**Hand-over note: parcel sorting robot, after the customer visit**

The customer builds sorting decks for parcel hubs and sells them complete, with some hundreds of robots on each. They want a tilt-tray parcel sorting robot from us, 2,000 a year. A worker lays one parcel in the tray. The robot drives to a chute, turns on the spot and tips the parcel off sideways.

**What it has to do**
- Carry 5 kg, in parcels up to 350 x 300 mm, cartons and plastic bags alike.
- Reach at least 2.5 m/s and accelerate at 1.5 m/s² when loaded.
- Raise the tray to tip in under 1 s. With the power off, a tug on the tray must not open it.
- Run four hours, then charge in under ten minutes.
- Come to rest within 3 m from full speed if its electronics die, with no software involved.

**What it has to fit**
- Floor markers stand 650 mm apart, each a 13.56 MHz tag with a magnet. Neighbours turn side by side, so it must turn within a 600 mm circle.
- At most 250 mm high with the tray level, because workers load it from above.
- At most 20 kg empty. Fitters lift it off the deck by hand.
- Steel deck plates with steps of up to 2 mm at the joints, and a lot of cardboard dust. The deck is fenced.
- Their charging dock has two power poles, one above the other, centred 74 mm above the deck. The lower one is plus, and it gives up to 100 A. A third pole carries a 24 V signal.

**Money and our side**
They will pay about €2,200, so our works cost should stay near €1,500. We make light automation equipment. Mould money covers simple tools only, with one moving slide at most in any of them. The assembly crew can give each robot about four hours.

The designer's answer:

**What the numbers ask**

I size everything for the limits: 20 kg empty plus 5 kg of parcel. At 1.5 m/s² that takes 25 × 1.5 = 37.5 N at the tyres. The 250 mm height is the hard one. Under the tray I must fit wheels, battery, three motors and the tipping gear.

**Wheels and height**

Two driven wheels on the middle axle turn the robot on the spot, with a castor at each end. I compare tyres of 120 and 80 mm. At 120 mm each wheel needs 37.5 / 2 × 0.06 = 1.1 N·m, at 80 mm only 0.75 N·m, and the smaller wheel takes less of the flank. I choose 80 mm.

A 100 W, 3,000 rpm servo motor with a one-stage 4:1 planetary gearbox gives 750 rpm, or 3.1 m/s, and 1.2 N·m rated. The hub sits straight on the gearbox's 12 mm shaft. With the parcel right over one wheel, that wheel carries 15 kg, about 150 N, against the gearbox's 600 N radial rating, so I save an axle and its bearings.

The stack from the deck up is:
- chassis plate from 10 to 14 mm
- battery to 128 mm
- top of the shell at 140 mm
- tray floor at 153.5 mm, and the tray's curled tips at 209 mm

In plan the body is 500 x 420 mm with 115 mm corners. Its farthest point is 255 mm from the middle, so it turns in 510 mm.

**Keeping four wheels on an uneven deck**

Four rigid wheels would rock on a 2 mm step, and a drive wheel could lose its grip. Springing both drives would mean two moving motor units. I make both tyres and the rear castor rigid, which gives three points, and put only the front castor on a sprung arm. That is the cheaper answer too.

The arm swings 3° each way on a 72 mm lever, 3.8 mm at the castor. The spring is soft, about 1 N/mm with 9 mm of preload. Through the 146:72 lever that is some 19 N at the castor, and the arm's own weight brings it to about 25 N. A stiffer spring would hold the nose better in braking but take load off the tyres. Rubber buffers end the travel both ways.

In the hardest braking with the parcel far forward, the rear castor lifts and the nose comes down by an estimated 6 mm, to 4 mm above the deck. The nuts under the chassis hang 8 mm above the deck. At the foremost posts, 208 mm ahead of the axle, they sink by 6 × 208 / 250 = 5 mm, to about 3 mm. Studs and screws standing 1 mm out of them would come down to 2 mm and might touch a step. So under the nose they end level with their nuts, which costs the arm no travel. The pivot bracket's two screws have a 1 mm washer under their heads for it.

**Tipping over the flank**

A hinge under the tray's middle looks natural. But tipped 60° about an axis at this height, the low lip would end 24 mm below the deck. So the hinge goes to the discharge flank, 175 mm off centre and 116 mm up. The tipped lip then stands 128 mm above the deck and 30 mm outside the flank, over the chute's edge. The side lips rise at 28°, so the low one still falls at 32° when tipped.

Parcel and tray, 6.5 kg at 175 mm, ask 11.2 N·m at the hinge, and 13 N·m if the parcel lies 40 mm farther out. A 60 W motor with a 50:1 gearbox gives 6.5 N·m rated and 13 N·m at its peak. Straight on the hinge it would work near that peak, and it would need a brake. I put a 25 mm crank on it, with a rod to a 49.5 mm rocker on the hinge shaft. Midway the crank needs 25 / 49.5 of the tray's moment. That would be 6.6 N·m of the 13, but by then, at 30°, the moment has fallen by more than an eighth, so the rated torque is enough to hold it; accelerating it can draw briefly on the peak. The crank parks past dead centre against a pin, so a pull on the tray only presses it onto the pin. At 60 rpm its 185° take 0.51 s.

A third ball bearing beside the crank takes the rod's force. Two sensors see the crank at both ends of its turn.

**Battery, charging and stopping**

Ten minutes of charge decides the cells. Lithium iron phosphate would be lighter, but cells that take six times their capacity in current are lithium titanate's field. Two bought modules in series give 23 V and 10 Ah, and at the dock's 100 A that is six minutes. They weigh 5.6 kg and stand on the side away from the hinge.

A contactor keeps the charging contacts dead until the dock's signal and the controller both allow it. The signal contact is 8 mm shorter than the power blades, so it breaks before they part.

For the stop without software, a changeover relay drops when the logic dies. It takes the drives off the battery and lays a 0.68 ohm resistor across them, so the motors brake through their bridges' diodes. I estimate 42 N a tyre at full speed. As the force falls with speed, the full 25 kg runs about 25 × 3.1² / 84 = 2.9 m.

**How the pieces are made**

At 2,000 a year and this price, castings for the structure don't pay. The chassis is 4 mm aluminium, laser-cut and drilled. Drive brackets, tilt frame and hinge stand are 10 mm aluminium plate, laser-cut, then bored and milled only where something fits. Castor bridge, castor arm and pivot bracket are bent steel. Crank and rocker are 10 mm steel, because the rod's force goes through them.

Mould money goes where shape matters: an ABS tray, a PC-ABS shell and a PC-ABS skirt. I part shell and skirt at 98 mm. The charging window then runs up to the seam and the wheel arches open downward, so only the power button's hole needs a slide.

Dust comes in with the wheels. A moulded cup closes off each castor, a rolled aluminium housing each tyre, and brush strips the slots for the tray's arms. Three drive boards are alike, one for each motor.

**Wiring, assembly, service**

All motors are fixed to the chassis and no wire crosses the hinge, so no lead flexes. Ten clips hold the long runs.

The crew builds from the chassis upward. Drives and tilt unit come ready from the bench and drop onto 4 mm dowels, and all their screws go in from below at one station. The battery's plugs go in after all other work on the chassis, so every terminal is dead while a tool is on it. Then follow skirt, shell, carrier and tray. For service, 16 screws release tray, carrier and shell. There is no hatch.

**Check against the note**

- *5 kg, 350 x 300 mm:* the drives are sized for the load; the tilt arms' fatigue strength at their slit hubs isn't shown and must be worked out. A stiff carton of the largest size, laid lengthwise, fits in plan but rests with its corners on the tray's curl, about 23 mm above the floor and barely below the side lips. Whether it stays put in fast turns is to be tested.
- *Speed and acceleration:* speed met at the pack's nominal 23 V, about 3 m/s; with the pack below 24 × 2.5 / 3.14 = 19 V it would miss, so it must go to charge before that, to be tested. Torque met, 0.75 of 1.2 N·m. Grip is to be tested: the fastest right-hand turn, empty, may ask a friction of 0.6 to 0.7. If the tyres slip on dust, the controller must turn more slowly.
- *Tray up in 1 s:* met, 0.51 s plus ramps, with the parcel up to 40 mm off the middle. A 5 kg parcel at the far edge draws on the motor's peak torque and is to be tested. Whether every bag slides at 32° is to be tested.
- *Tray stays shut:* met, by the crank parked 7° past dead centre.
- *Four hours:* to be tested. 230 Wh allows 57 W on average.
- *Ten minutes' charge:* six at full current; the taper at the end is to be tested.
- *Stop in 3 m:* about 2.9 m at the full 25 kg, a thin margin without the relay's release time, to be tested; if it runs over, the top speed must be capped.
- *Turning circle:* met, 510 of 600 mm. *Height:* met, 209 of 250 mm.
- *20 kg:* met. I specify 15 kg; the parts add up to nearer 17, so the first robot gets weighed and the 15 corrected.
- *2 mm steps:* met in normal driving. As the body pitches, the front castor needs at most 2 × 210 / 149 = 2.8 of its 3.8 mm of travel, in reverse, or 2 × 187 / 172 = 2.2 of (72 − 23) × tan 3° = 2.6 mm in a right-hand turn on the spot, when the castor's wheel trails 23 mm toward the arm's pivot; in the hardest braking an estimated 3 mm stay free under the nose, 1 mm more than the step, to be tested.
- *Dock:* height and polarity met. The contacts are centred at 74 mm with plus below. The power poles' spacing and the signal pole's place aren't in the note; the customer must confirm both. *Markers:* to be tested. The reader's 64 mm loop is over a tag for 20 ms at full speed. How the magnet is sensed is still to be worked out. *Dust:* what gets in past the remaining gaps is to be tested.
- *One slide a mould:* met, only the skirt's has one. *Four hours' assembly:* to be tested.
- *€1,500:* not costed; the parts must be priced before release. The single sprung arm, the laser-cut plates and the like drive boards serve it.

Weak spots, all still open:
- The gap under the tray is open, and near dead centre limiting the motor's torque doesn't protect a finger. The tray may tip only inside the fence, so the controller keeps the tilt motor still at the loading places, which it knows by their floor markers. Whoever goes in through the fence's gate is not yet protected. Before release we must agree with the customer, whose fence it is, on a gate switch that ends the radio's permission to move and so stops all drives. The model doesn't have it.
- The shell's screw wells have sharp floors, and its thick corners may sink. Before the mould is cut, the floors need a radius and the corners an even wall; then I'll look at the first shots.

design.py (build123d, millimetres) builds the pieces and their assembly, and ends with product, the parts list, where each made piece names the folder of its shop programs. Its other words: bodies: what moves as one, the first standing still; joins: how the copies of a body hold; joints: a tree, each at 0 in the pose drawn; stops: copies that meet at the end of a range; loops: pins that close a linkage; couples: gears, screws, belts and cables; rolls: how it runs on the floor; springs: their two ends; cables: drawn only; order: each copy with the way it comes from, and how far; show: about six seconds of the product at work; along: threaded on before the wire is fixed; carries: the load of its use; yearly: how many are made in a year; spec: the ratings, loads, sizes and flows of such a product; drives: what moves each axis; tools: tool points with their payload. Part 1 of 3:

FILE: design.py
"""Tilt-tray parcel sorting robot. It travels along +x, charges at -x and tips its tray toward -y."""
import math
from functools import cache

from build123d import *


# ---- Body: skirt and shell
LENGTH, WIDTH, END_R, CORNER_R = 500, 420, 270, 115  # in plan, at the skirt's lower edge
SKIRT_Z, TOP_Z, SHOULDER_R = 10, 140, 26
SEAM_Z = 98  # flush seam between skirt and shell
WALL, RIB, DRAFT = 3, 1.8, 1
SHUT_OFF = 3  # the lean of an edge along which the mould's halves meet
LEDGE, LIP_H, LIP_PLAY = 10, 3, 0.3  # the skirt's top ledge and the lip that centres the shell
ARCH_R = 46
WELL_W, WELL_IN = 11, 11.5  # screw wells in the shoulder: width, and the screw's distance from the outline
FLANK_WELL_X, CORNER_WELL_ANGLE, END_WELL_ANGLE = 65, 19, 34
GATE_X, GATE_RIB = 85, 2.4  # four ribs from the lip across the ledge take the runners
BUTTON_X, BUTTON_Z, BUTTON_HOLE = -65, 47, 16.3
PORT_W, PORT_Z = 84, 50  # charging window; it reaches up to the seam
JAMB_LAND, JAMB_BEVEL = 2.3, 0.2  # at the sill; behind their land the window's jambs are bevelled, more toward the top
SLOT_W, SLOT_Y = 13, (-172, -50)  # for the tilt arms
PAD_X, PAD_Y, PAD_H = 95, 112, 6  # the rest pads screw 2 up or down, and a nut locks them
SHELL_RIBS_X, SHELL_RIBS_Y, SHELL_RIB_H = (-150, 0, 150), (-30, 45, PAD_Y), 6
INSERT_D, INSERT_L, BOSS_D, BOSS_L = 5.6, 8.1, 11.2, 11  # holes for M4 heat-set inserts, whose knurl melts in

# ---- Tray
FLOOR_Z, TRAY_WALL = 153.5, 3.5
FLAT_L, FLAT_W, FLAT_R = 310, 248, 45  # the flat of the floor
CURL_X, CURL_Y, CURL_R, CURL_H = 93, 80, 85, 58  # how far the dish spreads while it rises by CURL_H
FLARE = 45  # the sides spread further: their lips rise at 28 degrees, and fall at 32 when the tray is tipped
DISH_END_R = 400
LIP_Z, LIP_X, TIP_Z, RIM_TRIM = 178, 130, 209, 2.5  # the rim: level along the sides, rising to the tips
TRAY_RIB_H, TRAY_RIBS_X, TRAY_RIBS_Y = 3.5, (-110, 0, 110), (-95, -40, 40, 95)
TRAY_FIX, SPRUE_D = (100, 80), 5  # four M5, and the stub of the sprue
SLEEVE_D, SLEEVE_FLANGE, SLEEVE_PLAY, TRAY_BOSS_D = 11, (16, 1.5), 0.4, 17  # the screws clamp metal sleeves, whose flanges hold the tray
PARCEL, PARCEL_AT = (122, 170, 110), (68, -32)

# ---- Main axes
AXLE_Z, WHEEL_D = 40, 80
HINGE_Y, HINGE_Z, TILT = -175, 116, 60
ARM_X = 50
POSTS = [(sx * x, sy * y) for x, y in ((150, 180), (208, 100)) for sx in (1, -1) for sy in (1, -1)]
CLEAR = {3: 3.4, 3.5: 3.9, 4: 4.5, 5: 5.5, 6: 6.6}  # clearance holes, ISO 273 medium
CLINCH = {4: (5.4, 7.9, 2), 5: (6.4, 8.7, 2), 6: (8.7, 11, 4)}  # clinch nuts: shank, body, height

# ---- Chassis and castors
CHASSIS_T, CHASSIS_PLAY = 4, 0.6
DECK = SKIRT_Z + CHASSIS_T  # top of the chassis
THIN, THICK, PLATE = 2, 3, 10  # sheet and plate; sheet is bent at a radius of one thickness
POST_AF, POST_TAP, POST_STUD, POST_RELIEF = 10, 10, (5, 6), (3.8, 1.5)  # stud and its relief: diameter, length; the stud ends level with its nut
DOWEL_D, DOWEL_L, DOWEL_FIT, DOWEL_DEPTH = 4, 10, 0.02, 7  # ISO 2338: so much tight in the chassis, and free in what they locate
DOWEL_SLOT = (5, DOWEL_D + DOWEL_FIT)  # the second dowel of a pair stands in a slot that points at the first
FRONT_X, REAR_X = 187, -172
CASTOR_D, CASTOR_H, CASTOR_TRAIL, CASTOR_HOLES = 50, 70, 23, 48
CUP_D, CUP_WALL, CUP_ROOF_Z, CUP_SHOULDER_R = 101, 1.5, 53, 24  # inside; a cup shuts each castor off from the electrics, and its rim hangs in the chassis' opening
CUP_NECK, CUP_NECK_R, CUP_BLEND_R = 61.5, 5.5, 1  # the castor's plate passes through the neck, which blends into the dome
CUP_FIX, CUP_BOSS_D, CUP_PILOT, CUP_SCREW = [(10, 35.5), (-10, -35.5)], 7, (2.95, 2.65, 16.5), (3.5, 13)  # pilot hole: mouth, floor, depth
CASTOR_ROOM, CUP_SWAY = CUP_D + 2 * CUP_WALL + 2, 3  # the front cup sways with its arm, so its opening is a short slot
BRIDGE_L, BRIDGE_SPAN, BRIDGE_W, BRIDGE_FIX = 66, 108, 160, (28, 138)
BRIDGE_CUT = (14, 42)  # ahead of this corner the legs are cut away, for the battery
BRUSH_AT = (-180, -125)

# ---- Wheel drive, rigid on the chassis
MOTOR_SQ, MOTOR_PILOT, MOTOR_PCD, MOTOR_SHAFT, MOTOR_SHAFT_L = 40, 30, 46, 8, 22  # 40 mm servo flange
WHEEL_MOTOR_L, TILT_MOTOR_L = 68, 56
GEARBOX_SQ, GEARBOX_PILOT, GEARBOX_PILOT_L, WHEEL_GEARBOX_L, TILT_GEARBOX_L = 42, 25, 2, 38, 60
WHEEL_RATIO, TILT_RATIO = 4, 50
GEARBOX_W, BRACKET_FEET, BRACKET_DOWELS = 169, (-37, 37), (-26, 26)
SHAFT_D, OUTPUT_L, END_TAP, COLLAR_D, COLLAR_L, SPACER_L = 12, 30, 12, 15, 7, 8
WEB_W, TYRE_W, TYRE_L, TYRE_SIDE = GEARBOX_W + COLLAR_L + SPACER_L, 182, 26, 3
HUB_D, HUB_L, HUB_RECESS, WHEEL_KEY_W = 68, TYRE_L - TYRE_SIDE, 56, 192
CAP_W, CAP_D, CAP_T, CAP_BEVEL, SINK_D = TYRE_W + HUB_L, 54, 4.5, (3, 1.2), 11.2  # sunk for ISO 10642 M5
CAP_BOSS_D, CAP_BOSS_H = 23, 0.5
HUB_SCREW_L = 20  # 9.5 of it lie in the shaft's thread
KEY_B, KEY_L, KEY_T1, KEY_T2 = 4, 10, 2.5, 1.8  # DIN 6885 A
HOUSING_T, HOUSING_L, HOUSING_FIX_Z, HOUSING_TAP = 1, 36, 34, 9  # with bracket and skirt, the wheel housing shuts the tyre off from the electrics

# ---- Suspension: the body stands on both tyres and the rear castor, and the front castor rides on a sprung arm
PIVOT_Y, PIVOT_Z, FORK_W, FORK_L, FORK_R = 72, 44, 44, 24, 8
CASTOR_SEAT, NECK_W, NECK_Y = (66, 66), FORK_W - 4 * THICK, 46
LEG_Y, TAB_Z, TAB_END_Y = -54, 29, -88
GUIDE_Y, GUIDE_D, GUIDE_SLOT = -74, 8, (12, 9.6)
TOMMY_D, TOMMY_Z = 3, 51  # a bar tightens the guide post
SWING, BUMP = 3, 8  # degrees each way, and the tail's travel
PIN_D, PIN_PLAY, BUSH_D, EAR_GAP, EAR_L, EAR_R, EAR_FIX = 8, 0.04, 10, 1.4, 30, 10, 16
EAR_SPAN, EAR_DOWELS = FORK_W + 2 * EAR_GAP, [(9, 12), (-9, -12)]
EAR_SLOT_ANGLE = math.degrees(math.atan2(EAR_DOWELS[0][1], EAR_DOWELS[0][0]))
EAR_WASHER = (10, 5.3, 1)  # ISO 7089 M5: outside, bore, thickness; with it the bracket's screws end level with their nuts
SPRING_D, SPRING_WIRE, SPRING_COILS, SPRING_L, SPRING_FREE = 18, 1.4, 8, 35, 44  # soft, so that the tyres keep their grip however the castor trails; the bump buffer takes the hardest braking
GUIDE_TOP = TAB_Z + THICK + SPRING_L
DROOP_BUFFER, BUMP_BUFFER, BUFFER_BORE = (18, TAB_Z - BUMP - DECK), (13, 8), 7.8  # diameter, length

# ---- Tilt: a crank and rocker. The crank parks past dead centre against a pin, so that a pull on the tray can't turn it
ROCKER_R, ROD_L, LINK_SLOPE = 49.5, 90, 15
TILT_DIP, TILT_SPARE = 0.2, 0.6  # degrees: over dead centre the carrier springs and the pads give; at the top the linkage has some in hand for its play
PARK, CRANK_TURN, STOP_R, STOP_PIN = 7, 185, 29, (6, 20)
CRANK_R = round(ROCKER_R * math.sin(math.radians(TILT / 2)))
ROCKER_ANGLE, CRANK_ANGLE = LINK_SLOPE - TILT / 2 - 90, LINK_SLOPE - PARK + 180
STAND_X, STAND_R, STAND_FEET = 80, 18, (-10, 10)
FRAME_Y, FRAME_R, FRAME_FEET, FRAME_DOWELS = (-197, -38), 12, (-180, -70), (-165, -85)
FRAME_SLOT_Y, FRAME_SLOT_Z, FRAME_SLOT_TOPS = -182, 34, (90, 90, 122, 122, 66, 66, 66)  # lightening slots, too narrow for a finger
HINGE_BEARING, STAND_BORE, SEAT_GRIP = (12, 24, 6, 15.8), 20, 0.01  # 6901, in a K7 seat: bore, outside, width, inner ring
REGISTER_L = GEARBOX_PILOT_L + 0.5  # behind the gearbox's register a third 6901 takes the rod's force
SHAFT_GROOVE = (11.5, 1.1)  # DIN 471, 12 x 1
LEVER_X = -STAND_X - HINGE_BEARING[2] - SPACER_L  # inner face of crank and rocker, which stop on spacers
SHOULDERS = (STAND_X, ARM_X - PLATE / 2)  # bearings and arms stop on circlips, so far from the middle
HINGE_ENDS = (LEVER_X - PLATE - 3, STAND_X + 8)
LEVER_HUB_R, LEVER_EYE_R, SLIT, LUG_W, LUG_L, LUG_SCREW = 13, 9, 3, 22, 22, 16
ROCKER_LUG_L, ROCKER_SCREW, LEAD_IN = 16, 10, 0.4
SENSOR_R, SENSOR_D, SENSOR_L = 32, 8, 30  # they see the crank's eye at both ends of its turn
BALL_W, BALL_SPACER, ROD_SPACER, PIN_SCREW_D = 9, 3, (9, 6.1), 6
GUARD_X, GUARD_Y, GUARD_H, GUARD_R, GUARD_REACH = -126, (-194, -36), 118, 16, 44  # with frame, skirt and shell it shuts the linkage in
GUARD_FOOT, GUARD_FOOT_Y, GUARD_FIX_X, GUARD_FIX_Y = 21, (-165, -88), 12, (-155, -98)
ARM_FIX_Y, ARM_END_Y = (-115, -65), -55
CARRIER_L, CARRIER_Y = 230, (-128, 100)

# ---- Battery, inside of the port, switchgear and boards
BATTERY, BATTERY_AT, BATTERY_FIX, BATTERY_FOOT = (126, 122, 114), (85, 107), (56, 136), 4  # two modules, each of five cells 116 x 22 x 106
PORT_BACK, PORT_RECESS, PORT_WALL, PORT_BAR, PORT_EAR, PORT_PLAY = -222, 5, 2.5, 12, 52, 0.5
PORT_MID, PORT_BLEND_R, PORT_SEAT_D = (PORT_Z + SEAM_Z) / 2, PORT_WALL / 2, 10.2  # screw heads and the pilot's sleeve have flat seats in the blend
CONTACT_T, CONTACT_W, CONTACT_L, CONTACT_H, CONTACT_R, CONTACT_FIX = 1.5, 40, 19, 16, 4, (13, 9.7)
CONTACT_HOLES, LUG_NOTCH = (-CONTACT_FIX[0], 0, CONTACT_FIX[0]), 9.6  # two screws hold a contact; the third clamps only its lugs, metal to metal
PILOT_W, PILOT_L, PILOT_Y = 10, 11, 30  # the pilot contact is 8 shorter: it makes last and breaks first
PILOT_SLEEVE_D, PILOT_FLANGE, PILOT_PLAY = 8, (10, 1), 0.1  # the pilot's screw clamps through a brass sleeve, metal to metal
PORT_FOOT_L, PORT_FOOT_W, PORT_FOOT_CORNER, PORT_FIX = 18, 2 * PORT_EAR + 16, 6, (-232, 40)
PORT_GAP, PORT_GAP_IN = 46, 5  # the bracket is cut away for the rear castor's cup: so wide, and so far into its foot
FUSE_L, FUSE_BORE, FUSE_BUSH_T, WASHER_T, LUG_WASHER_T = 14, 6.4, 2, 1.2, 2
CONTACTOR, CONTACTOR_H, CONTACTOR_POLES = Location((-86, 0, DECK)), 46, (12, -12)  # poles: pack, port
RELAY, RELAY_BODY, RELAY_H, RELAY_POLES = Location((-55, -134, DECK)), (46, 32), 50, (-15, 0, 15)  # poles: normally closed, normally open, common
CONTACTOR_FEET, RELAY_FEET, SWITCH_FOOT, POLE_TAP = [(26, 0), (-26, 0)], [(0, 26), (0, -26)], 3, 9
RESISTOR, RESISTOR_BODY, RESISTOR_TAGS, RESISTOR_FEET, RESISTOR_FOOT = Location((-62, -62, DECK)), (15, 50, 15), 70, [(10.7, 19.8), (-10.7, -19.8)], 2
BOARD, BOARD_HOLES, LONG_BOARD, LONG_BOARD_HOLES, BOARD_T = (80, 64), (72, 56), (102, 64), (94, 56), 1.6
CONTROL_BOARD, CONTROL_BOARD_HOLES = (112, 64), (104, 56)  # its standoffs straddle the front castor's cup
READER, READER_HOLES, READER_OPENING, WINDOW_T, READER_SPACER = (102, 68), (94, 58), (84, 64), 1, 3
AERIAL = (64, 44)  # the reader's loop lies 10 inside the chassis' opening all round
WINDOW, WINDOW_R = (READER[0] + 2, READER[1] + 4), 4
STANDOFFS, STANDOFF_STUD = {"Standoff": 10, "Power standoff": 40, "Control standoff": 80}, 6
BOARDS = {
    "left": Location((93, -8, DECK + STANDOFFS["Standoff"])),
    "right": Location((59, -114, DECK + STANDOFFS["Standoff"]), (0, 0, -90)),
    "tilt": Location((145, -123, DECK + STANDOFFS["Standoff"]), (0, 0, 180)),
    "power": Location((0, -7, DECK + STANDOFFS["Power standoff"]), (0, 0, -90)),
    "control": Location((FRONT_X, 0, DECK + STANDOFFS["Control standoff"]), (0, 0, -90)),
    "reader": Location((0, 0, DECK + WINDOW_T + READER_SPACER)),
}
# Length, width, height of the socket, height mated. Each kind of signal lead has its own number of poles, so that no plug fits where it does harm.
PLUGS = {"XT30": (10.2, 5.2, 7, 16), "XT60": (15.5, 8.1, 16, 24), "XT90": (20.8, 10, 13, 24), "MR60": (21.5, 8.2, 12, 20), "SB50": (36, 16, 17, 50),
         **{f"PH{poles}": (2 * poles + 1.9, 4.5, 6, 8) for poles in (2, 3, 4, 5, 6, 8, 9, 10)}}
PLUG_GRIP = 0.04  # a plug's nose is so much tight in its socket
POWER_PINS = {"XT30": ((-2.5, 2.5), 1.8), "XT60": ((-3.6, 3.6), 4.5), "XT90": ((-5.45, 5.45), 3.8), "MR60": ((-6.5, 0, 6.5), 4.5)}  # places, and their hole in the board
MINUS, PLUS = 0, 1  # an XT connector's minus is its first pin, at the chamfered end
XT90_BODY, XT90_ANCHORS, XT90_SLOT = (-2.5, 24.6), [(-9.45, 9.4), (9.45, 9.4)], (1.4, 0.6)  # the lying XT90PW-M, from its pins: back and mouth, and its two anchors
DRIVE_SOCKETS = {"J1": ("XT60", -33, 13, 90), "J2": ("MR60", 0, 27, 0), "J3": ("PH8", 18, -27, 0), "J4": ("PH4", -20, -27, 0)}
POWER_SOCKETS = {"J1": ("XT90", -27, -8, 180), "J2": ("XT60", -22, 25, 0), "J3": ("XT60", 22, 25, 0), "J4": ("XT60", 0, 25, 0), "J5": ("XT30", 9, -27, 180),
                 "J6": ("PH2", 42, 4, 90), "J7": ("PH3", 42, -8, 90), "J8": ("PH5", 26, -27, 0), "J9": ("PH9", -47.5, 12, 90)}
CONTROL_SOCKETS = {"J1": ("PH9", -23, -27, 0), "J2": ("PH4", 24, -27, 0), "J3": ("PH4", 44, 1, 90), "J4": ("PH4", 44, 14, 90), "J5": ("PH4", -44, 0, 90),
                   "J6": ("PH10", 1, -27, 0), "J7": ("PH6", 44, -14, 90)}
READER_SOCKETS = {"J1": ("PH10", 46, 8, 90)}
SOCKETS = {"left": DRIVE_SOCKETS, "right": DRIVE_SOCKETS, "tilt": DRIVE_SOCKETS, "power": POWER_SOCKETS, "control": CONTROL_SOCKETS, "reader": READER_SOCKETS}
CLIP_POSTS, CLIP_BORES = {"Short clip post": 20, "Clip post": 80, "Long clip post": 100}, {"Small clip": 6, "Medium clip": 8, "Cable clip": 10, "Large clip": 13}
CLIP_T, CLIP_ARM, BRIDGE_TOP = 1.2, 8, CASTOR_H + THIN
CLIPS = {  # foot of the post, its length, the clip's heading, and its bore, which the bundle fills
    "minus": ((-165, -38, BRIDGE_TOP), 20, 180, 13), "plus": ((-180, 38, BRIDGE_TOP), 20, 90, 8), "pack": ((60, -46, DECK), 100, 180, 8),
    "left motor": ((-13, 54, DECK), 80, 90, 10), "tilt motor": ((98, -134, DECK), 80, 180, 10), "tilt supply": ((104, -80, DECK), 80, 140, 6),
    "sensors": ((39, -48, DECK), 100, 0, 6), "sensor plug": ((130, -48, DECK), 100, 0, 6), "stop": ((-40, -98, DECK), 20, 90, 6), "links": ((132, 32, DECK), 100, 0, 8),
}

UP, DOWN = (Align.CENTER, Align.CENTER, Align.MIN), (Align.CENTER, Align.CENTER, Align.MAX)
SIDES = (1, -1)  # left, right


def polar(r, degrees):
    return r * math.cos(math.radians(degrees)), r * math.sin(math.radians(degrees))


def grid(dx, dy, x=0, y=0):
    return [(x + a * dx / 2, y + b * dy / 2) for a in (1, -1) for b in (1, -1)]


def corner_centre(length, width, end_r, corner_r):
    y = width / 2 - corner_r
    return length / 2 - end_r + math.sqrt((end_r - corner_r) ** 2 - y**2), y


def plan(length=LENGTH, width=WIDTH, end_r=END_R, corner_r=CORNER_R, inset=0.0):
    """Straight flanks, bowed ends and round corners."""
    cx, cy = corner_centre(length, width, end_r, corner_r)
    r, share = corner_r - inset, (end_r - inset) / (end_r - corner_r)
    ex = length / 2 - end_r
    tx, ty = ex + (cx - ex) * share, cy * share
    with BuildSketch() as outline:
        with BuildLine():
            for s in SIDES:
                Line((-s * cx, -s * (cy + r)), (s * cx, -s * (cy + r)))
                RadiusArc((s * cx, -s * (cy + r)), (s * tx, -s * ty), -r)
                RadiusArc((s * tx, -s * ty), (s * tx, s * ty), inset - end_r)
                RadiusArc((s * tx, s * ty), (s * cx, s * (cy + r)), -r)
        make_face()
    return outline.sketch


def lean(z):
    """How far the drafted wall has come in at height z."""
    return (z - SKIRT_Z) * math.tan(math.radians(DRAFT))


def hull(inset, z0, z1, shoulder=0.0):
    """The body's form between two heights, inset from its outside."""
    with BuildPart() as form:
        extrude(Pos(0, 0, z0) * plan(inset=inset + lean(z0)), z1 - z0, dir=(0, 0, 1), taper=DRAFT)
        if shoulder:
            fillet(form.edges().group_by(Axis.Z)[-1], shoulder)
    return form.part


def well_places():
    """Each screw well, with its x pointing out of the wall."""
    cx, cy = corner_centre(LENGTH, WIDTH, END_R, CORNER_R)
    ex, ey = polar(END_R - WELL_IN, END_WELL_ANGLE)
    ex += LENGTH / 2 - END_R
    dx, dy = polar(CORNER_R - WELL_IN, CORNER_WELL_ANGLE - 90)
    flank = WIDTH / 2 - WELL_IN
    spots = [(-FLANK_WELL_X, -flank, -90), (cx + dx, dy - cy, CORNER_WELL_ANGLE - 90), (FLANK_WELL_X, flank, 90), (-FLANK_WELL_X, flank, 90)]
    spots += [(sx * ex, sy * ey, sy * (90 - sx * (90 - END_WELL_ANGLE))) for sx in SIDES for sy in SIDES]
    return [Location((x, y, 0), (0, 0, heading)) for x, y, heading in spots]


WELLS = well_places()


def wells(more, z0):
    """The wells from z0 up, widened by more a side; they open toward the top."""
    with BuildPart() as well:
        with BuildSketch(Plane.XY.offset(TOP_Z + 2)):
            with Locations((15, 0)):
                SlotCenterToCenter(30, WELL_W + 2 * more + 2 * (lean(TOP_Z) - lean(SEAM_Z)))
        extrude(amount=TOP_Z + 2 - z0, dir=(0, 0, -1), taper=DRAFT)
    return [at * well.part for at in WELLS]


def rib(a, b, root, height):
    """A drafted rib from a to b that hangs down from the height root."""
    with BuildPart() as blade:
        with BuildSketch(Plane.XY.offset(root + 0.5)):
            with Locations(((a[0] + b[0]) / 2, (a[1] + b[1]) / 2)):
                Rectangle(math.dist(a, b), RIB, rotation=math.degrees(math.atan2(b[1] - a[1], b[0] - a[0])))
        extrude(amount=height + 0.5, dir=(0, 0, -1), taper=DRAFT)
    return blade.part


@cache
def make_shell():
    ceiling = TOP_Z - WALL
    with BuildPart() as room:
        add(hull(WALL, SEAM_Z - 1, ceiling, SHOULDER_R - WALL))
        add(wells(WALL - 0.5, SEAM_Z - 2), mode=Mode.SUBTRACT)
        fillet([e for e in room.edges(Select.NEW) if e.center().Z > SEAM_Z], WALL / 2)
    with BuildPart() as shell:
        add(hull(0, SEAM_Z, TOP_Z, SHOULDER_R))
        add(room.part, mode=Mode.SUBTRACT)
        add(wells(0, SEAM_Z + WALL), mode=Mode.SUBTRACT)
        add([rib((x, -160), (x, 160), ceiling, SHELL_RIB_H) for x in SHELL_RIBS_X])
        add([rib((-180, y), (180, y), ceiling, SHELL_RIB_H) for y in SHELL_RIBS_Y])
        with Locations(*[(s * PAD_X, PAD_Y, TOP_Z) for s in SIDES]):  # bosses for the rest pads
            Cone(BOSS_D / 2 - 0.2, BOSS_D / 2, BOSS_L, align=DOWN)
            Cylinder(INSERT_D / 2, BOSS_L, align=DOWN, mode=Mode.SUBTRACT)
        with Locations(*[at * Pos(0, 0, SEAM_Z) for at in WELLS]):
            Cylinder(CLEAR[4] / 2, WALL, align=UP, mode=Mode.SUBTRACT)
        with BuildSketch(Plane.XY.offset(TOP_Z)):
            with Locations(*[(s * ARM_X, sum(SLOT_Y) / 2) for s in SIDES]):
                RectangleRounded(SLOT_W, SLOT_Y[1] - SLOT_Y[0], 2)
        extrude(amount=-12, mode=Mode.SUBTRACT)
    return shell.part


def arches():
    """Both wheel openings; they flare toward the deck."""
    x, z = polar(ARCH_R, 2)
    foot = x + (AXLE_Z + z) * math.tan(math.radians(2))
    with BuildPart() as tunnel:
        with BuildSketch(Plane.XZ):
            with BuildLine():
                Polyline((-x, AXLE_Z + z), (-foot, 0), (foot, 0), (x, AXLE_Z + z))
                ThreePointArc((x, AXLE_Z + z), (0, AXLE_Z + ARCH_R), (-x, AXLE_Z + z))
            make_face()
        extrude(amount=WIDTH, both=True)
    return tunnel.part


def port_window():
    """Its jambs lean by the draft on the outside of the wall, and by SHUT_OFF on the inside."""
    half, rise = PORT_W / 2, SEAM_Z + 10 - PORT_Z
    throat = END_R - LENGTH / 2 - math.sqrt((END_R - lean(PORT_Z) - JAMB_LAND) ** 2 - half**2)
    jamb = [(throat - 60, -half), (throat, -half), (throat + 25, -half - 25)]
    with BuildPart() as window:
        with BuildSketch(Plane.XY.offset(PORT_Z)):
            Polygon(*jamb, *[(x, -y) for x, y in jamb[::-1]], align=None)
        extrude(amount=rise, taper=-DRAFT)
        with BuildSketch(Plane.XY.offset(PORT_Z)):
            with Locations((-LENGTH / 2 - 25, 0)):
                Rectangle(100, PORT_W + 2 * JAMB_BEVEL)
        extrude(amount=rise, taper=-SHUT_OFF, mode=Mode.INTERSECT)
    return window.part


@cache
def make_skirt():
    under, edge = SEAM_Z - WALL, lean(SEAM_Z)
    with BuildPart() as lip:
        extrude(Pos(0, 0, SEAM_Z) * (plan(inset=edge + WALL + LIP_PLAY) - plan(inset=edge + WALL + LIP_PLAY + RIB)), LIP_H, dir=(0, 0, 1))
        add(wells(WALL + 1, SEAM_Z - 2), mode=Mode.SUBTRACT)
    with BuildPart() as skirt:
        add(hull(0, SKIRT_Z, SEAM_Z))
        add(hull(WALL, SKIRT_Z - 1, under, WALL / 2), mode=Mode.SUBTRACT)
        with BuildSketch(Plane.XY.offset(under)):  # the opening, with a lug for each post and screw
            add(plan(inset=edge + LEDGE))
            for x, y in POSTS:
                with Locations(Location((x, y), math.degrees(math.atan2(y, x)))):
                    with Locations((15, 0)):
                        SlotCenterToCenter(30, 18, mode=Mode.SUBTRACT)
            with Locations(*WELLS):
                Circle(BOSS_D / 2 + 2, mode=Mode.SUBTRACT)
        extrude(amount=WALL, dir=(0, 0, 1), mode=Mode.SUBTRACT)
        add(lip.part)
        with Locations(*[(x, y, SEAM_Z) for x, y in grid(2 * GATE_X, WIDTH - 2 * edge - LEDGE - WALL - LIP_PLAY - 1)]):
            Box(GATE_RIB, LEDGE - WALL - LIP_PLAY - 1, LIP_H, align=UP)
        with Locations(*[at * Pos(0, 0, SEAM_Z) for at in WELLS]):
            Cone(BOSS_D / 2 - 0.2, BOSS_D / 2, BOSS_L, align=DOWN)
        add([at * rib((BOSS_D / 2 - 1, 0), (WELL_IN - edge - 2, 0), under, BOSS_L - WALL - 1) for at in WELLS])
        with Locations(*[at * Pos(0, 0, SEAM_Z) for at in WELLS]):
            Cylinder(INSERT_D / 2, BOSS_L, align=DOWN, mode=Mode.SUBTRACT)
        with Locations(*[(x, y, SEAM_Z) for x, y in POSTS]):
            Cylinder(CLEAR[4] / 2, WALL, align=DOWN, mode=Mode.SUBTRACT)
        add([arches(), port_window()], mode=Mode.SUBTRACT)
        with Locations((BUTTON_X, -WIDTH / 2, BUTTON_Z)):
            Cylinder(BUTTON_HOLE / 2, 4 * WALL, rotation=(90, 0, 0), mode=Mode.SUBTRACT)
    return skirt.part


@cache
def dish(depth):
    """The tray's hollow as a solid, or what lies within depth under its face. It rises on a parabola."""
    sections = []
    for k in range(9):
        u, more = k * 0.145, depth * 0.075 * k
        side = FLARE * u * u + more
        outline = plan(FLAT_L + 2 * (CURL_X * u + more), FLAT_W + 2 * (CURL_Y * u + side), DISH_END_R + more, FLAT_R + CURL_R * u + side)
        sections.append(Pos(0, 0, FLOOR_Z - depth + CURL_H * (0.1 * u + 0.9 * u * u)) * outline)
    with BuildPart() as form:
        loft(sections)
    return form.part


def above_rim():
    """All that lies above the tray's rim."""
    far = LENGTH / 2 + 70
    with BuildPart() as sky:
        with BuildSketch(Plane.XZ):
            with BuildLine():
                Line((0, LIP_Z), (LIP_X, LIP_Z))
                rise = TangentArc((LIP_X, LIP_Z), (LENGTH / 2, TIP_Z), tangent=(1, 0))
                ramp = Line(rise @ 1, rise @ 1 + (rise % 1) * (far - LENGTH / 2))
                Polyline(ramp @ 1, ((ramp @ 1).X, TIP_Z + 80), (0, TIP_Z + 80))
                mirror(about=Plane.YZ)
            make_face()
        extrude(amount=WIDTH, both=True)
    return sky.part


@cache
def rim_outline():
    """The tray in plan: a little inside the line where dish and rim meet, which leaves a blunt edge."""
    top = [f for f in (dish(TRAY_WALL) - above_rim()).faces() if f.bounding_box().min.Z > LIP_Z - 0.1]
    edges = [e for f in top for e in f.edges()]
    brim = Wire([e for e in edges if edges.count(e) == 1])
    spots = [(brim @ (k / 64), brim % (k / 64)) for k in range(64)]
    inward = [(Vector(p.X, p.Y), Vector(-t.Y, t.X).normalized()) for p, t in spots]
    with BuildSketch() as outline:
        with BuildLine():
            Spline([p - n * math.copysign(RIM_TRIM, n.dot(p)) for p, n in inward], periodic=True)
        make_face()
    return outline.sketch


UNDER_Z = FLOOR_Z - TRAY_WALL
CARRIER_Z = UNDER_Z - TRAY_RIB_H  # the ribs stand on the carrier


@cache
def make_tray():
    with BuildPart() as tray:
        add(dish(TRAY_WALL))
        add(above_rim(), mode=Mode.SUBTRACT)
        extrude(rim_outline(), 2 * TIP_Z, dir=(0, 0, 1), mode=Mode.INTERSECT)
        add(dish(0), mode=Mode.SUBTRACT)
        add([rib((x, -FLAT_W / 2 + 20), (x, FLAT_W / 2 - 10), UNDER_Z, TRAY_RIB_H) for x in TRAY_RIBS_X])
        add([rib((-FLAT_L / 2 + 10, y), (FLAT_L / 2 - 10, y), UNDER_Z, TRAY_RIB_H) for y in TRAY_RIBS_Y])
        with Locations(*[(x, y, UNDER_Z) for x, y in grid(*TRAY_FIX)]):
            Cone(TRAY_BOSS_D / 2 - 0.2, TRAY_BOSS_D / 2, TRAY_RIB_H, align=DOWN)
        with Locations((0, 0, UNDER_Z)):
            Cone(SPRUE_D / 2 - 0.1, SPRUE_D / 2, TRAY_RIB_H, align=DOWN)
        with Locations(*[(x, y, FLOOR_Z) for x, y in grid(*TRAY_FIX)]):
            CounterBoreHole((SLEEVE_D + SLEEVE_PLAY) / 2, (SLEEVE_FLANGE[0] + SLEEVE_PLAY) / 2, SLEEVE_FLANGE[1], FLOOR_Z - CARRIER_Z)
    return tray.part


SLEEVE_L, TRAY_SINK = FLOOR_Z - CARRIER_Z, 0.2  # the screw's head lies a little under the floor


def make_tray_sleeve():
    bore, barrel, rim, sink, under = CLEAR[5] / 2, SLEEVE_D / 2, SLEEVE_FLANGE[0] / 2, SINK_D / 2 + TRAY_SINK, SLEEVE_L - SLEEVE_FLANGE[1]
    return turned([(bore, 0), (barrel, 0), (barrel, under), (rim, under), (rim, SLEEVE_L), (sink, SLEEVE_L), (bore, SLEEVE_L - sink + bore)])


# ======== Chassis and sheet pieces ========

def section(points, t):
    """Bent sheet seen from its edge, along a middle line."""
    with BuildSketch() as band:
        with BuildLine():
            FilletPolyline(points, radius=1.5 * t)
        trace(line_width=t)
    return band.sketch


def spots(place, points):
    return [tuple((place * Pos(x, y)).position)[:2] for x, y in points]


BRIDGE_FEET = grid(*BRIDGE_FIX, (BRIDGE_CUT[0] - BRIDGE_L / 2) / 2)
BRIDGE_CLIPS = [(x - REAR_X, y) for (x, y, z), *_ in CLIPS.values() if z == BRIDGE_TOP]
BRIDGE_SPOTS = spots(Pos(REAR_X, 0), BRIDGE_FEET)
PIVOT_BRACKET = Location((FRONT_X, PIVOT_Y, DECK), (0, 0, 90))
PIVOT_SPOTS = spots(PIVOT_BRACKET, [(0, s * EAR_FIX / 2) for s in SIDES])
PORT_SPOTS = [(PORT_FIX[0], s * PORT_FIX[1]) for s in SIDES]
GUARD_SPOTS = [(GUARD_X - GUARD_FIX_X, y) for y in GUARD_FIX_Y]
GUIDE_SPOTS = [(FRONT_X, GUIDE_Y)]
BATTERIES = [Location((s * BATTERY_AT[0], BATTERY_AT[1], DECK)) for s in SIDES]
BATTERY_SPOTS = [p for at in BATTERIES for p in spots(at, grid(*BATTERY_FIX))]
CLINCH_SPOTS = BRIDGE_SPOTS + PIVOT_SPOTS + GUARD_SPOTS + BATTERY_SPOTS + POSTS + GUIDE_SPOTS


def under_uprights(frame, stand, bracket):
    """Places along the feet of the tilt frame, the hinge stand and both drive brackets."""
    x, w = STAND_X + PLATE / 2, GEARBOX_W + PLATE / 2
    return [*[(-x, y) for y in frame], *[(x, HINGE_Y + y) for y in stand], *[(along, s * w) for s in SIDES for along in bracket]]


STAND_SPOTS = under_uprights(FRAME_FEET, STAND_FEET, BRACKET_FEET)
DOWEL_SPOTS = under_uprights(FRAME_DOWELS, [0], BRACKET_DOWELS) + spots(PIVOT_BRACKET, EAR_DOWELS)
CLIP_SPOTS = [(x, y) for (x, y, z), *_ in CLIPS.values() if z == DECK]
CONTACTOR_SPOTS = spots(CONTACTOR, CONTACTOR_FEET) + spots(RELAY, RELAY_FEET)
RESISTOR_SPOTS = spots(RESISTOR, RESISTOR_FEET)
STANDOFF_SPOTS = {"Standoff": [p for name in ("left", "right", "tilt") for p in spots(BOARDS[name], grid(*BOARD_HOLES))],
                  "Power standoff": spots(BOARDS["power"], grid(*LONG_BOARD_HOLES)), "Control standoff": spots(BOARDS["control"], grid(*CONTROL_BOARD_HOLES))}
CHASSIS_TAPS = {3: sum(STANDOFF_SPOTS.values(), grid(*READER_HOLES) + RESISTOR_SPOTS), 4: CONTACTOR_SPOTS + PORT_SPOTS + CLIP_SPOTS + [BRUSH_AT]}


def chassis_outline():
    with BuildSketch() as flat:
        add(plan(inset=WALL + CHASSIS_PLAY))
        with Locations(*[(0, s * (TYRE_W + 48)) for s in SIDES]):  # room for each wheel
            RectangleRounded(2 * ARCH_R, 100, 5, mode=Mode.SUBTRACT)
        with Locations((FRONT_X, 0)):
            SlotCenterToCenter(CUP_SWAY, CASTOR_ROOM, rotation=90, mode=Mode.SUBTRACT)
        with Locations((REAR_X, 0)):
            Circle(CASTOR_ROOM / 2, mode=Mode.SUBTRACT)
        RectangleRounded(*READER_OPENING, 4, mode=Mode.SUBTRACT)
        with Locations(*STAND_SPOTS):
            Circle(CLEAR[5] / 2, mode=Mode.SUBTRACT)
    return flat.sketch


def make_chassis():
    with BuildPart() as chassis:
        extrude(chassis_outline(), CHASSIS_T, dir=(0, 0, 1))
        for d, points in (*CHASSIS_TAPS.items(), (CLINCH[5][0], CLINCH_SPOTS), (DOWEL_D - DOWEL_FIT, DOWEL_SPOTS)):
            with Locations(*points):
                Cylinder(d / 2, CHASSIS_T, align=UP, mode=Mode.SUBTRACT)
    return chassis.part


POST_L, GUIDE_L = SEAM_Z - WALL - DECK, GUIDE_TOP - DECK


def pillar(length, across, hexagon=True):
    """A length of bar, tapped M4 above, with an M5 stud below."""
    (stud, stud_l), (relief, relief_l) = POST_STUD, POST_RELIEF
    with BuildPart() as bar:
        with BuildSketch():
            RegularPolygon(across / 2, 6, major_radius=False) if hexagon else Circle(across / 2)
        extrude(amount=length)
        if not hexagon:
            chamfer(bar.edges().sort_by(Axis.Z)[-1], 0.4)
        add(turned([(0, 0), (0, -stud_l), (stud / 2 - 0.5, -stud_l), (stud / 2, 0.5 - stud_l), (stud / 2, -relief_l), (relief / 2, -relief_l), (relief / 2, 0)]))
        with Locations((0, 0, length)):
            Cylinder(2, POST_TAP, align=DOWN, mode=Mode.SUBTRACT)
    return bar.part


def make_post():
    return pillar(POST_L, POST_AF)


def make_guide_post():
    with BuildPart() as post:
        add(pillar(GUIDE_L, GUIDE_D, hexagon=False))
        with Locations((0, 0, TOMMY_Z - DECK)):
            Cylinder(TOMMY_D / 2, 2 * GUIDE_D, rotation=(0, 90, 0), mode=Mode.SUBTRACT)
    return post.part


BRIDGE_H = BRIDGE_TOP - DECK


def make_castor_bridge():
    leg, top = (BRIDGE_SPAN + THIN) / 2, BRIDGE_H - THIN / 2
    with BuildPart() as bridge:
        hat = section([(-BRIDGE_W / 2, THIN / 2), (-leg, THIN / 2), (-leg, top), (leg, top), (leg, THIN / 2), (BRIDGE_W / 2, THIN / 2)], THIN)
        extrude(Plane.YZ * hat, BRIDGE_L / 2, both=True)
        with Locations(*[(BRIDGE_CUT[0] + BRIDGE_L / 2, s * (BRIDGE_CUT[1] + BRIDGE_W / 2)) for s in SIDES]):
            Box(BRIDGE_L, BRIDGE_W, BRIDGE_H, align=UP, mode=Mode.SUBTRACT)
        for d, points in ((CLEAR[5], BRIDGE_FEET), (CLINCH[6][0], grid(CASTOR_HOLES, CASTOR_HOLES)), (CLINCH[4][0], BRIDGE_CLIPS), (CLEAR[CUP_SCREW[0]], CUP_FIX)):
            with Locations(*points):
                Cylinder(d / 2, BRIDGE_H, align=UP, mode=Mode.SUBTRACT)
    return bridge.part


def castor_room(more, blend=0.0):
    """The hollow of a castor cup, wider by more all round: a dome for the wheel's sweep, and a neck up to the castor's seat."""
    with BuildPart() as room:
        with BuildSketch(Plane.XY.offset(SKIRT_Z).rotated((0, 0, 20))):  # the circle starts off the neck's axes
            Circle(CUP_D / 2 + more)
        extrude(amount=CUP_ROOF_Z + more - SKIRT_Z, taper=DRAFT)
        fillet(room.edges().group_by(Axis.Z)[-1], CUP_SHOULDER_R + more)
        with BuildSketch(Plane.XY.offset(SKIRT_Z)):
            side = CUP_NECK + 2 * (more + lean(CASTOR_H))
            RectangleRounded(side, side, CUP_NECK_R + more + lean(CASTOR_H))
        extrude(amount=CASTOR_H - SKIRT_Z, taper=DRAFT)
        if blend:
            fillet(room.edges(Select.NEW), blend)
    return room.part


def make_castor_cup():
    """The castor's axis is the z axis."""
    with BuildPart() as cup:
        add(castor_room(CUP_WALL, CUP_BLEND_R))
        with Locations(*[(x, y, CASTOR_H) for x, y in CUP_FIX]):
            Cone(CUP_BOSS_D / 2 + lean(CASTOR_H), CUP_BOSS_D / 2, CASTOR_H - SKIRT_Z, align=DOWN)
            Cone(CUP_PILOT[1] / 2, CUP_PILOT[0] / 2, CUP_PILOT[2], align=DOWN, mode=Mode.SUBTRACT)
        add(castor_room(0, CUP_BLEND_R + CUP_WALL), mode=Mode.SUBTRACT)
    return cup.part


def make_reader_window():
    with BuildPart() as window:
        with BuildSketch():
            RectangleRounded(*WINDOW, WINDOW_R)
            with Locations(*grid(*READER_HOLES)):
                Circle(CLEAR[3] / 2, mode=Mode.SUBTRACT)
        extrude(amount=WINDOW_T)
    return window.part


# ======== Charging port ========

PORT_H, PORT_BLOCK_W = SEAM_Z - PORT_Z - 2 * PORT_PLAY, PORT_W - 2 * PORT_PLAY
PORT_SLOT = ((PORT_H - PORT_BAR) / 2 - PORT_WALL, PORT_BLOCK_W - 2 * PORT_WALL)
PORT_DEPTH, PORT_FACE_R = LENGTH / 2 + PORT_BACK - PORT_RECESS, END_R - PORT_RECESS


def bar_hollow(wall):
    """The bar between the contacts is cored from behind."""
    with BuildPart() as hollow:
        with BuildSketch():
            RectangleRounded(PORT_BLOCK_W - 2 * wall, PORT_BAR - 2 * wall, 2)
        extrude(amount=PORT_DEPTH, taper=0.6)
        with Locations((0, 0, PORT_DEPTH - PORT_FACE_R)):
            Cylinder(PORT_FACE_R - wall, PORT_H, rotation=(90, 0, 0), mode=Mode.INTERSECT)
        fillet(hollow.faces().sort_by(Axis.Z)[-1].edges(), PORT_BLEND_R)
    return hollow.part


def contact_slots():
    """The two pockets in which the blades lie."""
    with BuildPart() as slots:
        with BuildSketch(Plane.XY.offset(PORT_WALL)):
            with Locations(*[(0, s * (PORT_BAR + PORT_SLOT[0]) / 2) for s in SIDES]):
                RectangleRounded(PORT_SLOT[1], PORT_SLOT[0], 1.5)
        extrude(amount=PORT_DEPTH, taper=-0.6)
        fillet(slots.edges().group_by(Axis.Z)[0], PORT_BLEND_R)
    return slots.part


def make_port_block():
    """Its back lies on z = 0 and its face looks to +z; x is across the robot."""
    row = PORT_BAR / 2 + CONTACT_FIX[1]
    screws, pilot = [(s * x, s * row) for x in CONTACT_HOLES[:2] for s in SIDES], (PILOT_Y, -row)
    with BuildPart() as block:
        with BuildSketch():
            RectangleRounded(PORT_BLOCK_W, PORT_H, 3)
        extrude(amount=PORT_DEPTH, taper=0.6)
        with Locations((0, 0, PORT_DEPTH - PORT_FACE_R)):
            Cylinder(PORT_FACE_R, 2 * PORT_H, rotation=(90, 0, 0), mode=Mode.INTERSECT)
        with BuildSketch():
            RectangleRounded(2 * PORT_EAR + 14, 18, 4)
        extrude(amount=PORT_WALL)
        fillet(block.edges(Select.NEW).filter_by(Axis.Y).group_by(Axis.Z)[-1], PORT_BLEND_R)  # the ears' roots
        add(contact_slots(), mode=Mode.SUBTRACT)
        with Locations(*[(x, y, PORT_WALL) for x, y in (*screws, pilot)]):
            Cylinder(PORT_SEAT_D / 2, PORT_BLEND_R, align=UP, mode=Mode.SUBTRACT)
        add(bar_hollow(PORT_WALL), mode=Mode.SUBTRACT)
        with BuildSketch():
            with Locations(*[(0, s * (PORT_BAR / 2 + 1.7)) for s in SIDES]):
                Rectangle(CONTACT_W + 1, 3.4)
            with Locations((PILOT_Y, -PORT_BAR / 2 - 1.7)):
                Rectangle(PILOT_W + 0.4, 3.4)
            with Locations(*screws):
                Circle(CLEAR[5] / 2)
            with Locations(pilot):
                Circle((PILOT_SLEEVE_D + PILOT_PLAY) / 2)
            with Locations(*[(s * CONTACT_HOLES[2], s * (PORT_BAR / 2 + (CONTACT_FIX[1] + LUG_NOTCH / 2) / 2)) for s in SIDES]):  # room for the head of the lug's screw
                RectangleRounded(LUG_NOTCH, CONTACT_FIX[1] + LUG_NOTCH / 2, 2)
            with Locations(*[(s * PORT_EAR, 0) for s in SIDES]):
                Circle(CLEAR[4] / 2)
        extrude(amount=PORT_WALL + PORT_BLEND_R, mode=Mode.SUBTRACT)
    return block.part


def blade(width, length, holes):
    """The blade lies on z = 0 and points to -x; the tail stands behind x = 0."""
    with BuildPart() as contact:
        extrude(Plane.XZ * section([(-length, CONTACT_T / 2), (CONTACT_T / 2, CONTACT_T / 2), (CONTACT_T / 2, CONTACT_H)], CONTACT_T), width / 2, both=True)
        fillet(contact.edges().filter_by(Axis.Z).group_by(Axis.X)[0], CONTACT_R)
        with Locations(*[(0, y, CONTACT_FIX[1]) for y in holes]):
            Cylinder(CLEAR[5] / 2, 4 * CONTACT_T, rotation=(0, 90, 0), mode=Mode.SUBTRACT)
    return contact.part


def make_charging_contact():
    return blade(CONTACT_W, CONTACT_L, CONTACT_HOLES)


def make_pilot_contact():
    return blade(PILOT_W, PILOT_L, [0])


PILOT_SLEEVE_L = PORT_WALL + PILOT_FLANGE[1]


def make_pilot_sleeve():
    """Its end on z = 0 bears on the pilot contact; its flange keeps the joint in the port block."""
    bore, barrel, rim = CLEAR[5] / 2, PILOT_SLEEVE_D / 2, PILOT_FLANGE[0] / 2
    return turned([(bore, 0), (barrel, 0), (barrel, PORT_WALL), (rim, PORT_WALL), (rim, PILOT_SLEEVE_L), (bore, PILOT_SLEEVE_L)])


PORT_BRACKET_H, PORT_NOTCH = PORT_MID + 9 - DECK, (PORT_W + 2, PORT_Z - 3 - DECK)


def port_bracket_face():
    """One upright of the bracket: across the robot, and up from the chassis."""
    notch, sill = PORT_NOTCH
    return [(PORT_FOOT_W / 2, PORT_BRACKET_H), (notch / 2, PORT_BRACKET_H), (notch / 2, sill)]


def make_port_bracket():
    right = [(PORT_FOOT_W / 2, 0), *port_bracket_face()]
    with BuildPart() as bracket:
        extrude(Plane.XZ * section([(-PORT_FOOT_L, THIN / 2), (THIN / 2, THIN / 2), (THIN / 2, PORT_BRACKET_H)], THIN), PORT_W, both=True)
        with BuildSketch(Plane.YZ):
            Polygon(*right, *[(-y, z) for y, z in right[::-1]], align=None)
        extrude(amount=2 * PORT_FOOT_L, both=True, mode=Mode.INTERSECT)
        chamfer(bracket.edges().filter_by(Axis.Z).group_by(Axis.X)[0], PORT_FOOT_CORNER)
        Box(2 * PORT_GAP_IN, PORT_GAP, PORT_BRACKET_H, align=UP, mode=Mode.SUBTRACT)
        with Locations(*[(x - PORT_BACK, y) for x, y in PORT_SPOTS]):
            Cylinder(CLEAR[4] / 2, THIN, align=UP, mode=Mode.SUBTRACT)
        with Locations(*[(0, s * PORT_EAR, PORT_MID - DECK) for s in SIDES]):
            Cylinder(CLINCH[4][0] / 2, 4 * THIN, rotation=(0, 90, 0), mode=Mode.SUBTRACT)
    return bracket.part


# ======== Wheel drive and suspension ========

FLANGE_HOLES = [polar(MOTOR_PCD / 2, 45 + 90 * k) for k in range(4)]
FORK_Y, FORK_Z = (PIVOT_Y - FORK_L / 2, PIVOT_Y + FORK_L / 2), PIVOT_Z - EAR_R


def castor_seat():
    """One edge of the castor arm's top, where it widens for the castor's plate."""
    x, y = CASTOR_SEAT[0] / 2, CASTOR_SEAT[1] / 2
    return [(NECK_W / 2, -NECK_Y), (x, -y), (x, y), (NECK_W / 2, NECK_Y)]


def make_castor_arm():
    """The castor's axis is the z axis; the fork lies toward +y and the spring's tab toward -y."""
    top, tab, ear = CASTOR_H + THICK / 2, TAB_Z + THICK / 2, (FORK_W - THICK) / 2
    with BuildPart() as arm:
        extrude(Plane.XZ.offset(-PIVOT_Y) * section([(-ear, FORK_Z), (-ear, top), (ear, top), (ear, FORK_Z)], THICK), FORK_L / 2, both=True)
        fillet(arm.edges().filter_by(Axis.X).group_by(Axis.Z)[0], FORK_R)
        extrude(Plane.YZ * section([(FORK_Y[0], top), (LEG_Y, top), (LEG_Y, tab), (TAB_END_Y, tab)], THICK), NECK_W / 2, both=True)
        with BuildSketch(Plane.XY.offset(CASTOR_H)):
            Polygon(*castor_seat(), *[(-x, -y) for x, y in castor_seat()], align=None)
        extrude(amount=THICK)
        with Locations(*[(x, y, CASTOR_H) for x, y in grid(CASTOR_HOLES, CASTOR_HOLES)]):
            Cylinder(CLINCH[6][0] / 2, THICK, align=UP, mode=Mode.SUBTRACT)
        with Locations(*[(x, y, CASTOR_H) for x, y in CUP_FIX]):
            Cylinder(CLEAR[CUP_SCREW[0]] / 2, THICK, align=UP, mode=Mode.SUBTRACT)
        with Locations((0, PIVOT_Y, PIVOT_Z)):
            Cylinder(BUSH_D / 2, 2 * FORK_W, rotation=(0, 90, 0), mode=Mode.SUBTRACT)
        with BuildSketch(Plane.XY.offset(TAB_Z)):  # the slot clears the guide post
            with Locations((0, GUIDE_Y)):
                SlotOverall(*GUIDE_SLOT, rotation=90)
        extrude(amount=THICK, mode=Mode.SUBTRACT)
    return arm.part


EAR_H = PIVOT_Z - DECK + EAR_R

def make_pivot_bracket():
    ear = (EAR_SPAN + THICK) / 2
    with BuildPart() as bracket:
        extrude(Plane.YZ * section([(-ear, EAR_H), (-ear, THICK / 2), (ear, THICK / 2), (ear, EAR_H)], THICK), EAR_L / 2, both=True)
        fillet(bracket.edges().filter_by(Axis.Y).group_by(Axis.Z)[-1], EAR_R)
        with Locations((0, 0, PIVOT_Z - DECK)):
            Cylinder(PIN_D / 2, 2 * EAR_SPAN, rotation=(90, 0, 0), mode=Mode.SUBTRACT)
        with Locations(*[(0, s * EAR_FIX / 2) for s in SIDES]):
            Cylinder(CLEAR[5] / 2, THICK, align=UP, mode=Mode.SUBTRACT)
        with BuildSketch():
            with Locations(EAR_DOWELS[0]):
                Circle((DOWEL_D + DOWEL_FIT) / 2)
            with Locations(EAR_DOWELS[1]):
                SlotOverall(*DOWEL_SLOT, rotation=EAR_SLOT_ANGLE)
        extrude(amount=THICK, mode=Mode.SUBTRACT)
    return bracket.part


def turned(profile):
    """A solid of revolution from (radius, z) corners."""
    with BuildPart() as piece:
        with BuildSketch(Plane.XZ):
            Polygon(*profile, align=None)
        revolve(axis=Axis.Z)
    return piece.part


PIN_GRIP, PIN_HEAD, PIN_TIP, PIN_GROOVE = EAR_SPAN + 2 * THICK + 0.6, (12, 3), 3.5, (6, 0.75)  # groove for DIN 6799 6


def make_pivot_pin():
    """The head bears on z = 0."""
    r, head, (groove, slot), end = (PIN_D - PIN_PLAY) / 2, PIN_HEAD[0] / 2, PIN_GROOVE, -PIN_GRIP - PIN_TIP
    return turned([(0, end), (r - 0.6, end), (r, end + 0.6), (r, -PIN_GRIP - slot), (groove / 2, -PIN_GRIP - slot), (groove / 2, -PIN_GRIP), (r, -PIN_GRIP),
                   (r, 0), (head, 0), (head, PIN_HEAD[1]), (0, PIN_HEAD[1])])


def make_spring():
    with BuildPart() as spring:
        Cylinder(SPRING_D / 2, SPRING_L, align=UP)
        Cylinder(SPRING_D / 2 - SPRING_WIRE, SPRING_L, align=UP, mode=Mode.SUBTRACT)
    return spring.part


def make_spring_cap():
    """The spring bears on z = 0; the sleeve inside it centres it and backs the bump buffer."""
    foot, bore, sleeve = BUMP + BUMP_BUFFER[1] - SPRING_L, GUIDE_D / 2 + 0.1, SPRING_D / 2 - SPRING_WIRE - 0.3
    return turned([(CLEAR[4] / 2, 0), (bore, 0), (bore + 0.3, foot), (sleeve - 0.3, foot), (sleeve, 0), (10, 0), (10, 2.5), (CLEAR[4] / 2, 2.5)])


def rubber_buffer(d, length):
    with BuildPart() as buffer:
        Cone(d / 2 + 0.3, d / 2, length, align=UP)
        Cylinder(BUFFER_BORE / 2, length, align=UP, mode=Mode.SUBTRACT)
    return buffer.part


def make_droop_buffer():
    return rubber_buffer(*DROOP_BUFFER)


def make_bump_buffer():
    return rubber_buffer(*BUMP_BUFFER)


FOOT_TAP = 11


def lead_in(d, z=PLATE):
    """The chamfer of a bore that starts at height z in a plate."""
    return turned([(0, z - LEAD_IN), (d / 2, z - LEAD_IN), (d / 2 + LEAD_IN, z), (0, z)])


def upright(outline, feet, dowels):
    """A plate that stands on the chassis, with M5 threads in its foot, a hole for the first dowel and a slot for the second."""
    with BuildPart() as plate:
        extrude(outline, PLATE, dir=(0, 0, 1))
        for d, depth, places in ((5, FOOT_TAP, feet), (DOWEL_D + DOWEL_FIT, DOWEL_DEPTH, dowels[:1])):
            with Locations(*[(along, DECK, PLATE / 2) for along in places]):
                Cylinder(d / 2, depth, rotation=(-90, 0, 0), align=UP, mode=Mode.SUBTRACT)
        for along in dowels[1:]:
            with BuildSketch(Plane((along, DECK, PLATE / 2), (1, 0, 0), (0, 1, 0))):
                SlotOverall(*DOWEL_SLOT)
            extrude(amount=DOWEL_DEPTH, mode=Mode.SUBTRACT)
    return plate.part


def arch_outline(r=ARCH_R):
    with BuildSketch() as flat:
        with BuildLine():
            Polyline((-r, AXLE_Z), (-r, DECK), (r, DECK), (r, AXLE_Z))
            ThreePointArc((r, AXLE_Z), (0, AXLE_Z + r), (-r, AXLE_Z))
        make_face()
    return flat.sketch


def make_drive_bracket():
    """The gearbox bears on its upper face."""
    with BuildPart() as bracket:
        add(upright(arch_outline(), BRACKET_FEET, BRACKET_DOWELS))
        with Locations((0, AXLE_Z)):
            Cylinder(GEARBOX_PILOT / 2, PLATE, align=UP, mode=Mode.SUBTRACT)
            add(lead_in(GEARBOX_PILOT), mode=Mode.SUBTRACT)
            with Locations(*FLANGE_HOLES):
                Cylinder(CLEAR[4] / 2, PLATE, align=UP, mode=Mode.SUBTRACT)
        with Locations(*[Plane((s * ARCH_R, HOUSING_FIX_Z, PLATE / 2), z_dir=(s, 0, 0)) for s in SIDES]):
            Cylinder(2, HOUSING_TAP, align=DOWN, mode=Mode.SUBTRACT)
    return bracket.part


def make_wheel_housing():
    with BuildPart() as housing:
        extrude(arch_outline(ARCH_R + HOUSING_T) - arch_outline(), HOUSING_L, dir=(0, 0, 1))
        with Locations((0, HOUSING_FIX_Z, HOUSING_L - PLATE / 2)):
            Cylinder(CLEAR[4] / 2, 3 * ARCH_R, rotation=(0, 90, 0), mode=Mode.SUBTRACT)
    return housing.part


def keyway(at, turn=0):
    """The slot for a key in a shaft that stands along z."""
    with BuildPart() as slot:
        with BuildSketch(Plane((*polar(SHAFT_D / 2 - KEY_T1, turn), at), (0, 0, 1), (*polar(1, turn), 0))):
            SlotOverall(KEY_L, KEY_B)
        extrude(amount=KEY_B)
    return slot.part


INNER_SPACER, CRANK_SPACER_L = (COLLAR_D, SHAFT_D + 0.2), SPACER_L - REGISTER_L


def ring(outside, bore, length):
    with BuildPart() as sleeve:
        Cylinder(outside / 2, length, align=UP)
        Cylinder(bore / 2, length, align=UP, mode=Mode.SUBTRACT)
    return sleeve.part


def make_inner_spacer():
    return ring(*INNER_SPACER, SPACER_L)


def make_crank_spacer():
    return ring(*INNER_SPACER, CRANK_SPACER_L)


def make_rod_spacer():
    return ring(*ROD_SPACER, BALL_SPACER)


def keyed_bore():
    """A 12 H7 bore with its DIN 6885 keyway toward +x."""
    with BuildSketch() as bore:
        Circle(SHAFT_D / 2)
        Rectangle(SHAFT_D / 2 + KEY_T2, KEY_B, align=(Align.MIN, Align.CENTER))
    return bore.sketch


HUB_GROOVE = (9.5, 4, 1)  # from, width and depth of the groove that keys the tyre


def hub_rim():
    r, (start, wide, deep) = HUB_D / 2, HUB_GROOVE
    return [(r, 0), (r, start), (r - deep, start), (r - deep, start + wide), (r, start + wide), (r, HUB_L)]


def make_wheel_hub():
    web, r = WEB_W - TYRE_W, SHAFT_D / 2
    with BuildPart() as hub:
        add(turned([(HUB_RECESS / 2, 0), *hub_rim(), (r, HUB_L), (r, web + 0.5), (r + 0.5, web), (HUB_RECESS / 2, web)]))
        extrude(keyed_bore(), HUB_L, dir=(0, 0, 1), mode=Mode.SUBTRACT)
    return hub.part


def make_tyre():
    r, eye = WHEEL_D / 2, CAP_D / 2 + 0.4
    with BuildPart() as tyre:
        with BuildSketch(Plane.XZ) as cut:
            Polygon(*hub_rim(), (eye, HUB_L), (eye, TYRE_L), (r - 0.2, TYRE_L), (r, TYRE_L / 2), (r - 0.2, 0), align=None)
            fillet([v for v in cut.vertices() if r - 0.3 < v.X < r - 0.1], 3)
        revolve(axis=Axis.Z)
    return tyre.part


def make_hub_cap():
    r, bore, boss, face = CAP_D / 2, CLEAR[5] / 2, CAP_BOSS_D / 2, CAP_T - CAP_BOSS_H
    return turned([(bore, 0), (r, 0), (r, face - CAP_BEVEL[1]), (r - CAP_BEVEL[0], face), (boss + CAP_BOSS_H, face), (boss, CAP_T), (SINK_D / 2, CAP_T), (bore, CAP_T - SINK_D / 2 + bore)])


# ======== Tilt; flat pieces are drawn in the robot's y and z ========

def beside(point, r, degrees):
    dy, dz = polar(r, degrees)
    return point[0] + dy, point[1] + dz


HINGE = (HINGE_Y, HINGE_Z)
ROCKER_PIN = beside(HINGE, ROCKER_R, ROCKER_ANGLE)
CRANK_PIN = beside(ROCKER_PIN, ROD_L, LINK_SLOPE)
CRANK = beside(CRANK_PIN, -CRANK_R, CRANK_ANGLE)
SENSORS = [beside(CRANK, SENSOR_R, CRANK_ANGLE + turn) for turn in (0, CRANK_TURN)]  # tray down, tray up
STOP_REACH = LEVER_EYE_R + STOP_PIN[0] / 2  # the crank's eye meets the stop pin
STOP = beside(CRANK, STOP_R, CRANK_ANGLE - math.degrees(math.acos((CRANK_R**2 + STOP_R**2 - STOP_REACH**2) / (2 * CRANK_R * STOP_R))))


def tilt_frame_outline():
    (back, front), top = FRAME_Y, HINGE_Z + STAND_R
    with BuildSketch() as flat:
        with Locations((back, DECK)):
            Rectangle(front - back, top - DECK, align=(Align.MIN, Align.MIN))
        fillet(flat.vertices().group_by(Axis.X)[0].sort_by(Axis.Y)[-1], STAND_R)
        fillet(flat.vertices().group_by(Axis.X)[-1].sort_by(Axis.Y)[-1], FRAME_R)
        for k, slot_top in enumerate(FRAME_SLOT_TOPS):
            with Locations((FRAME_SLOT_Y + 2 * PLATE * k, (FRAME_SLOT_Z + slot_top) / 2)):
                SlotOverall(slot_top - FRAME_SLOT_Z, PLATE, rotation=90, mode=Mode.SUBTRACT)
    return flat.sketch


def hinge_stand_outline():
    with BuildSketch() as flat:
        with Locations((0, HINGE_Z)):
            Circle(STAND_R)
            Rectangle(2 * STAND_R, HINGE_Z - DECK, align=(Align.CENTER, Align.MAX))
        with Locations((0, 64)):
            SlotOverall(60, 14, rotation=90, mode=Mode.SUBTRACT)
    return flat.sketch


def bearing_seat(top=PLATE):
    """The room of a 6901 that goes into a plate from above until it is level with top."""
    seat, floor = (HINGE_BEARING[1] - SEAT_GRIP) / 2, top - HINGE_BEARING[2]
    return turned([(0, 0), (STAND_BORE / 2, 0), (STAND_BORE / 2, floor), (seat, floor), (seat, top - LEAD_IN), (seat + LEAD_IN, top), (0, top)])
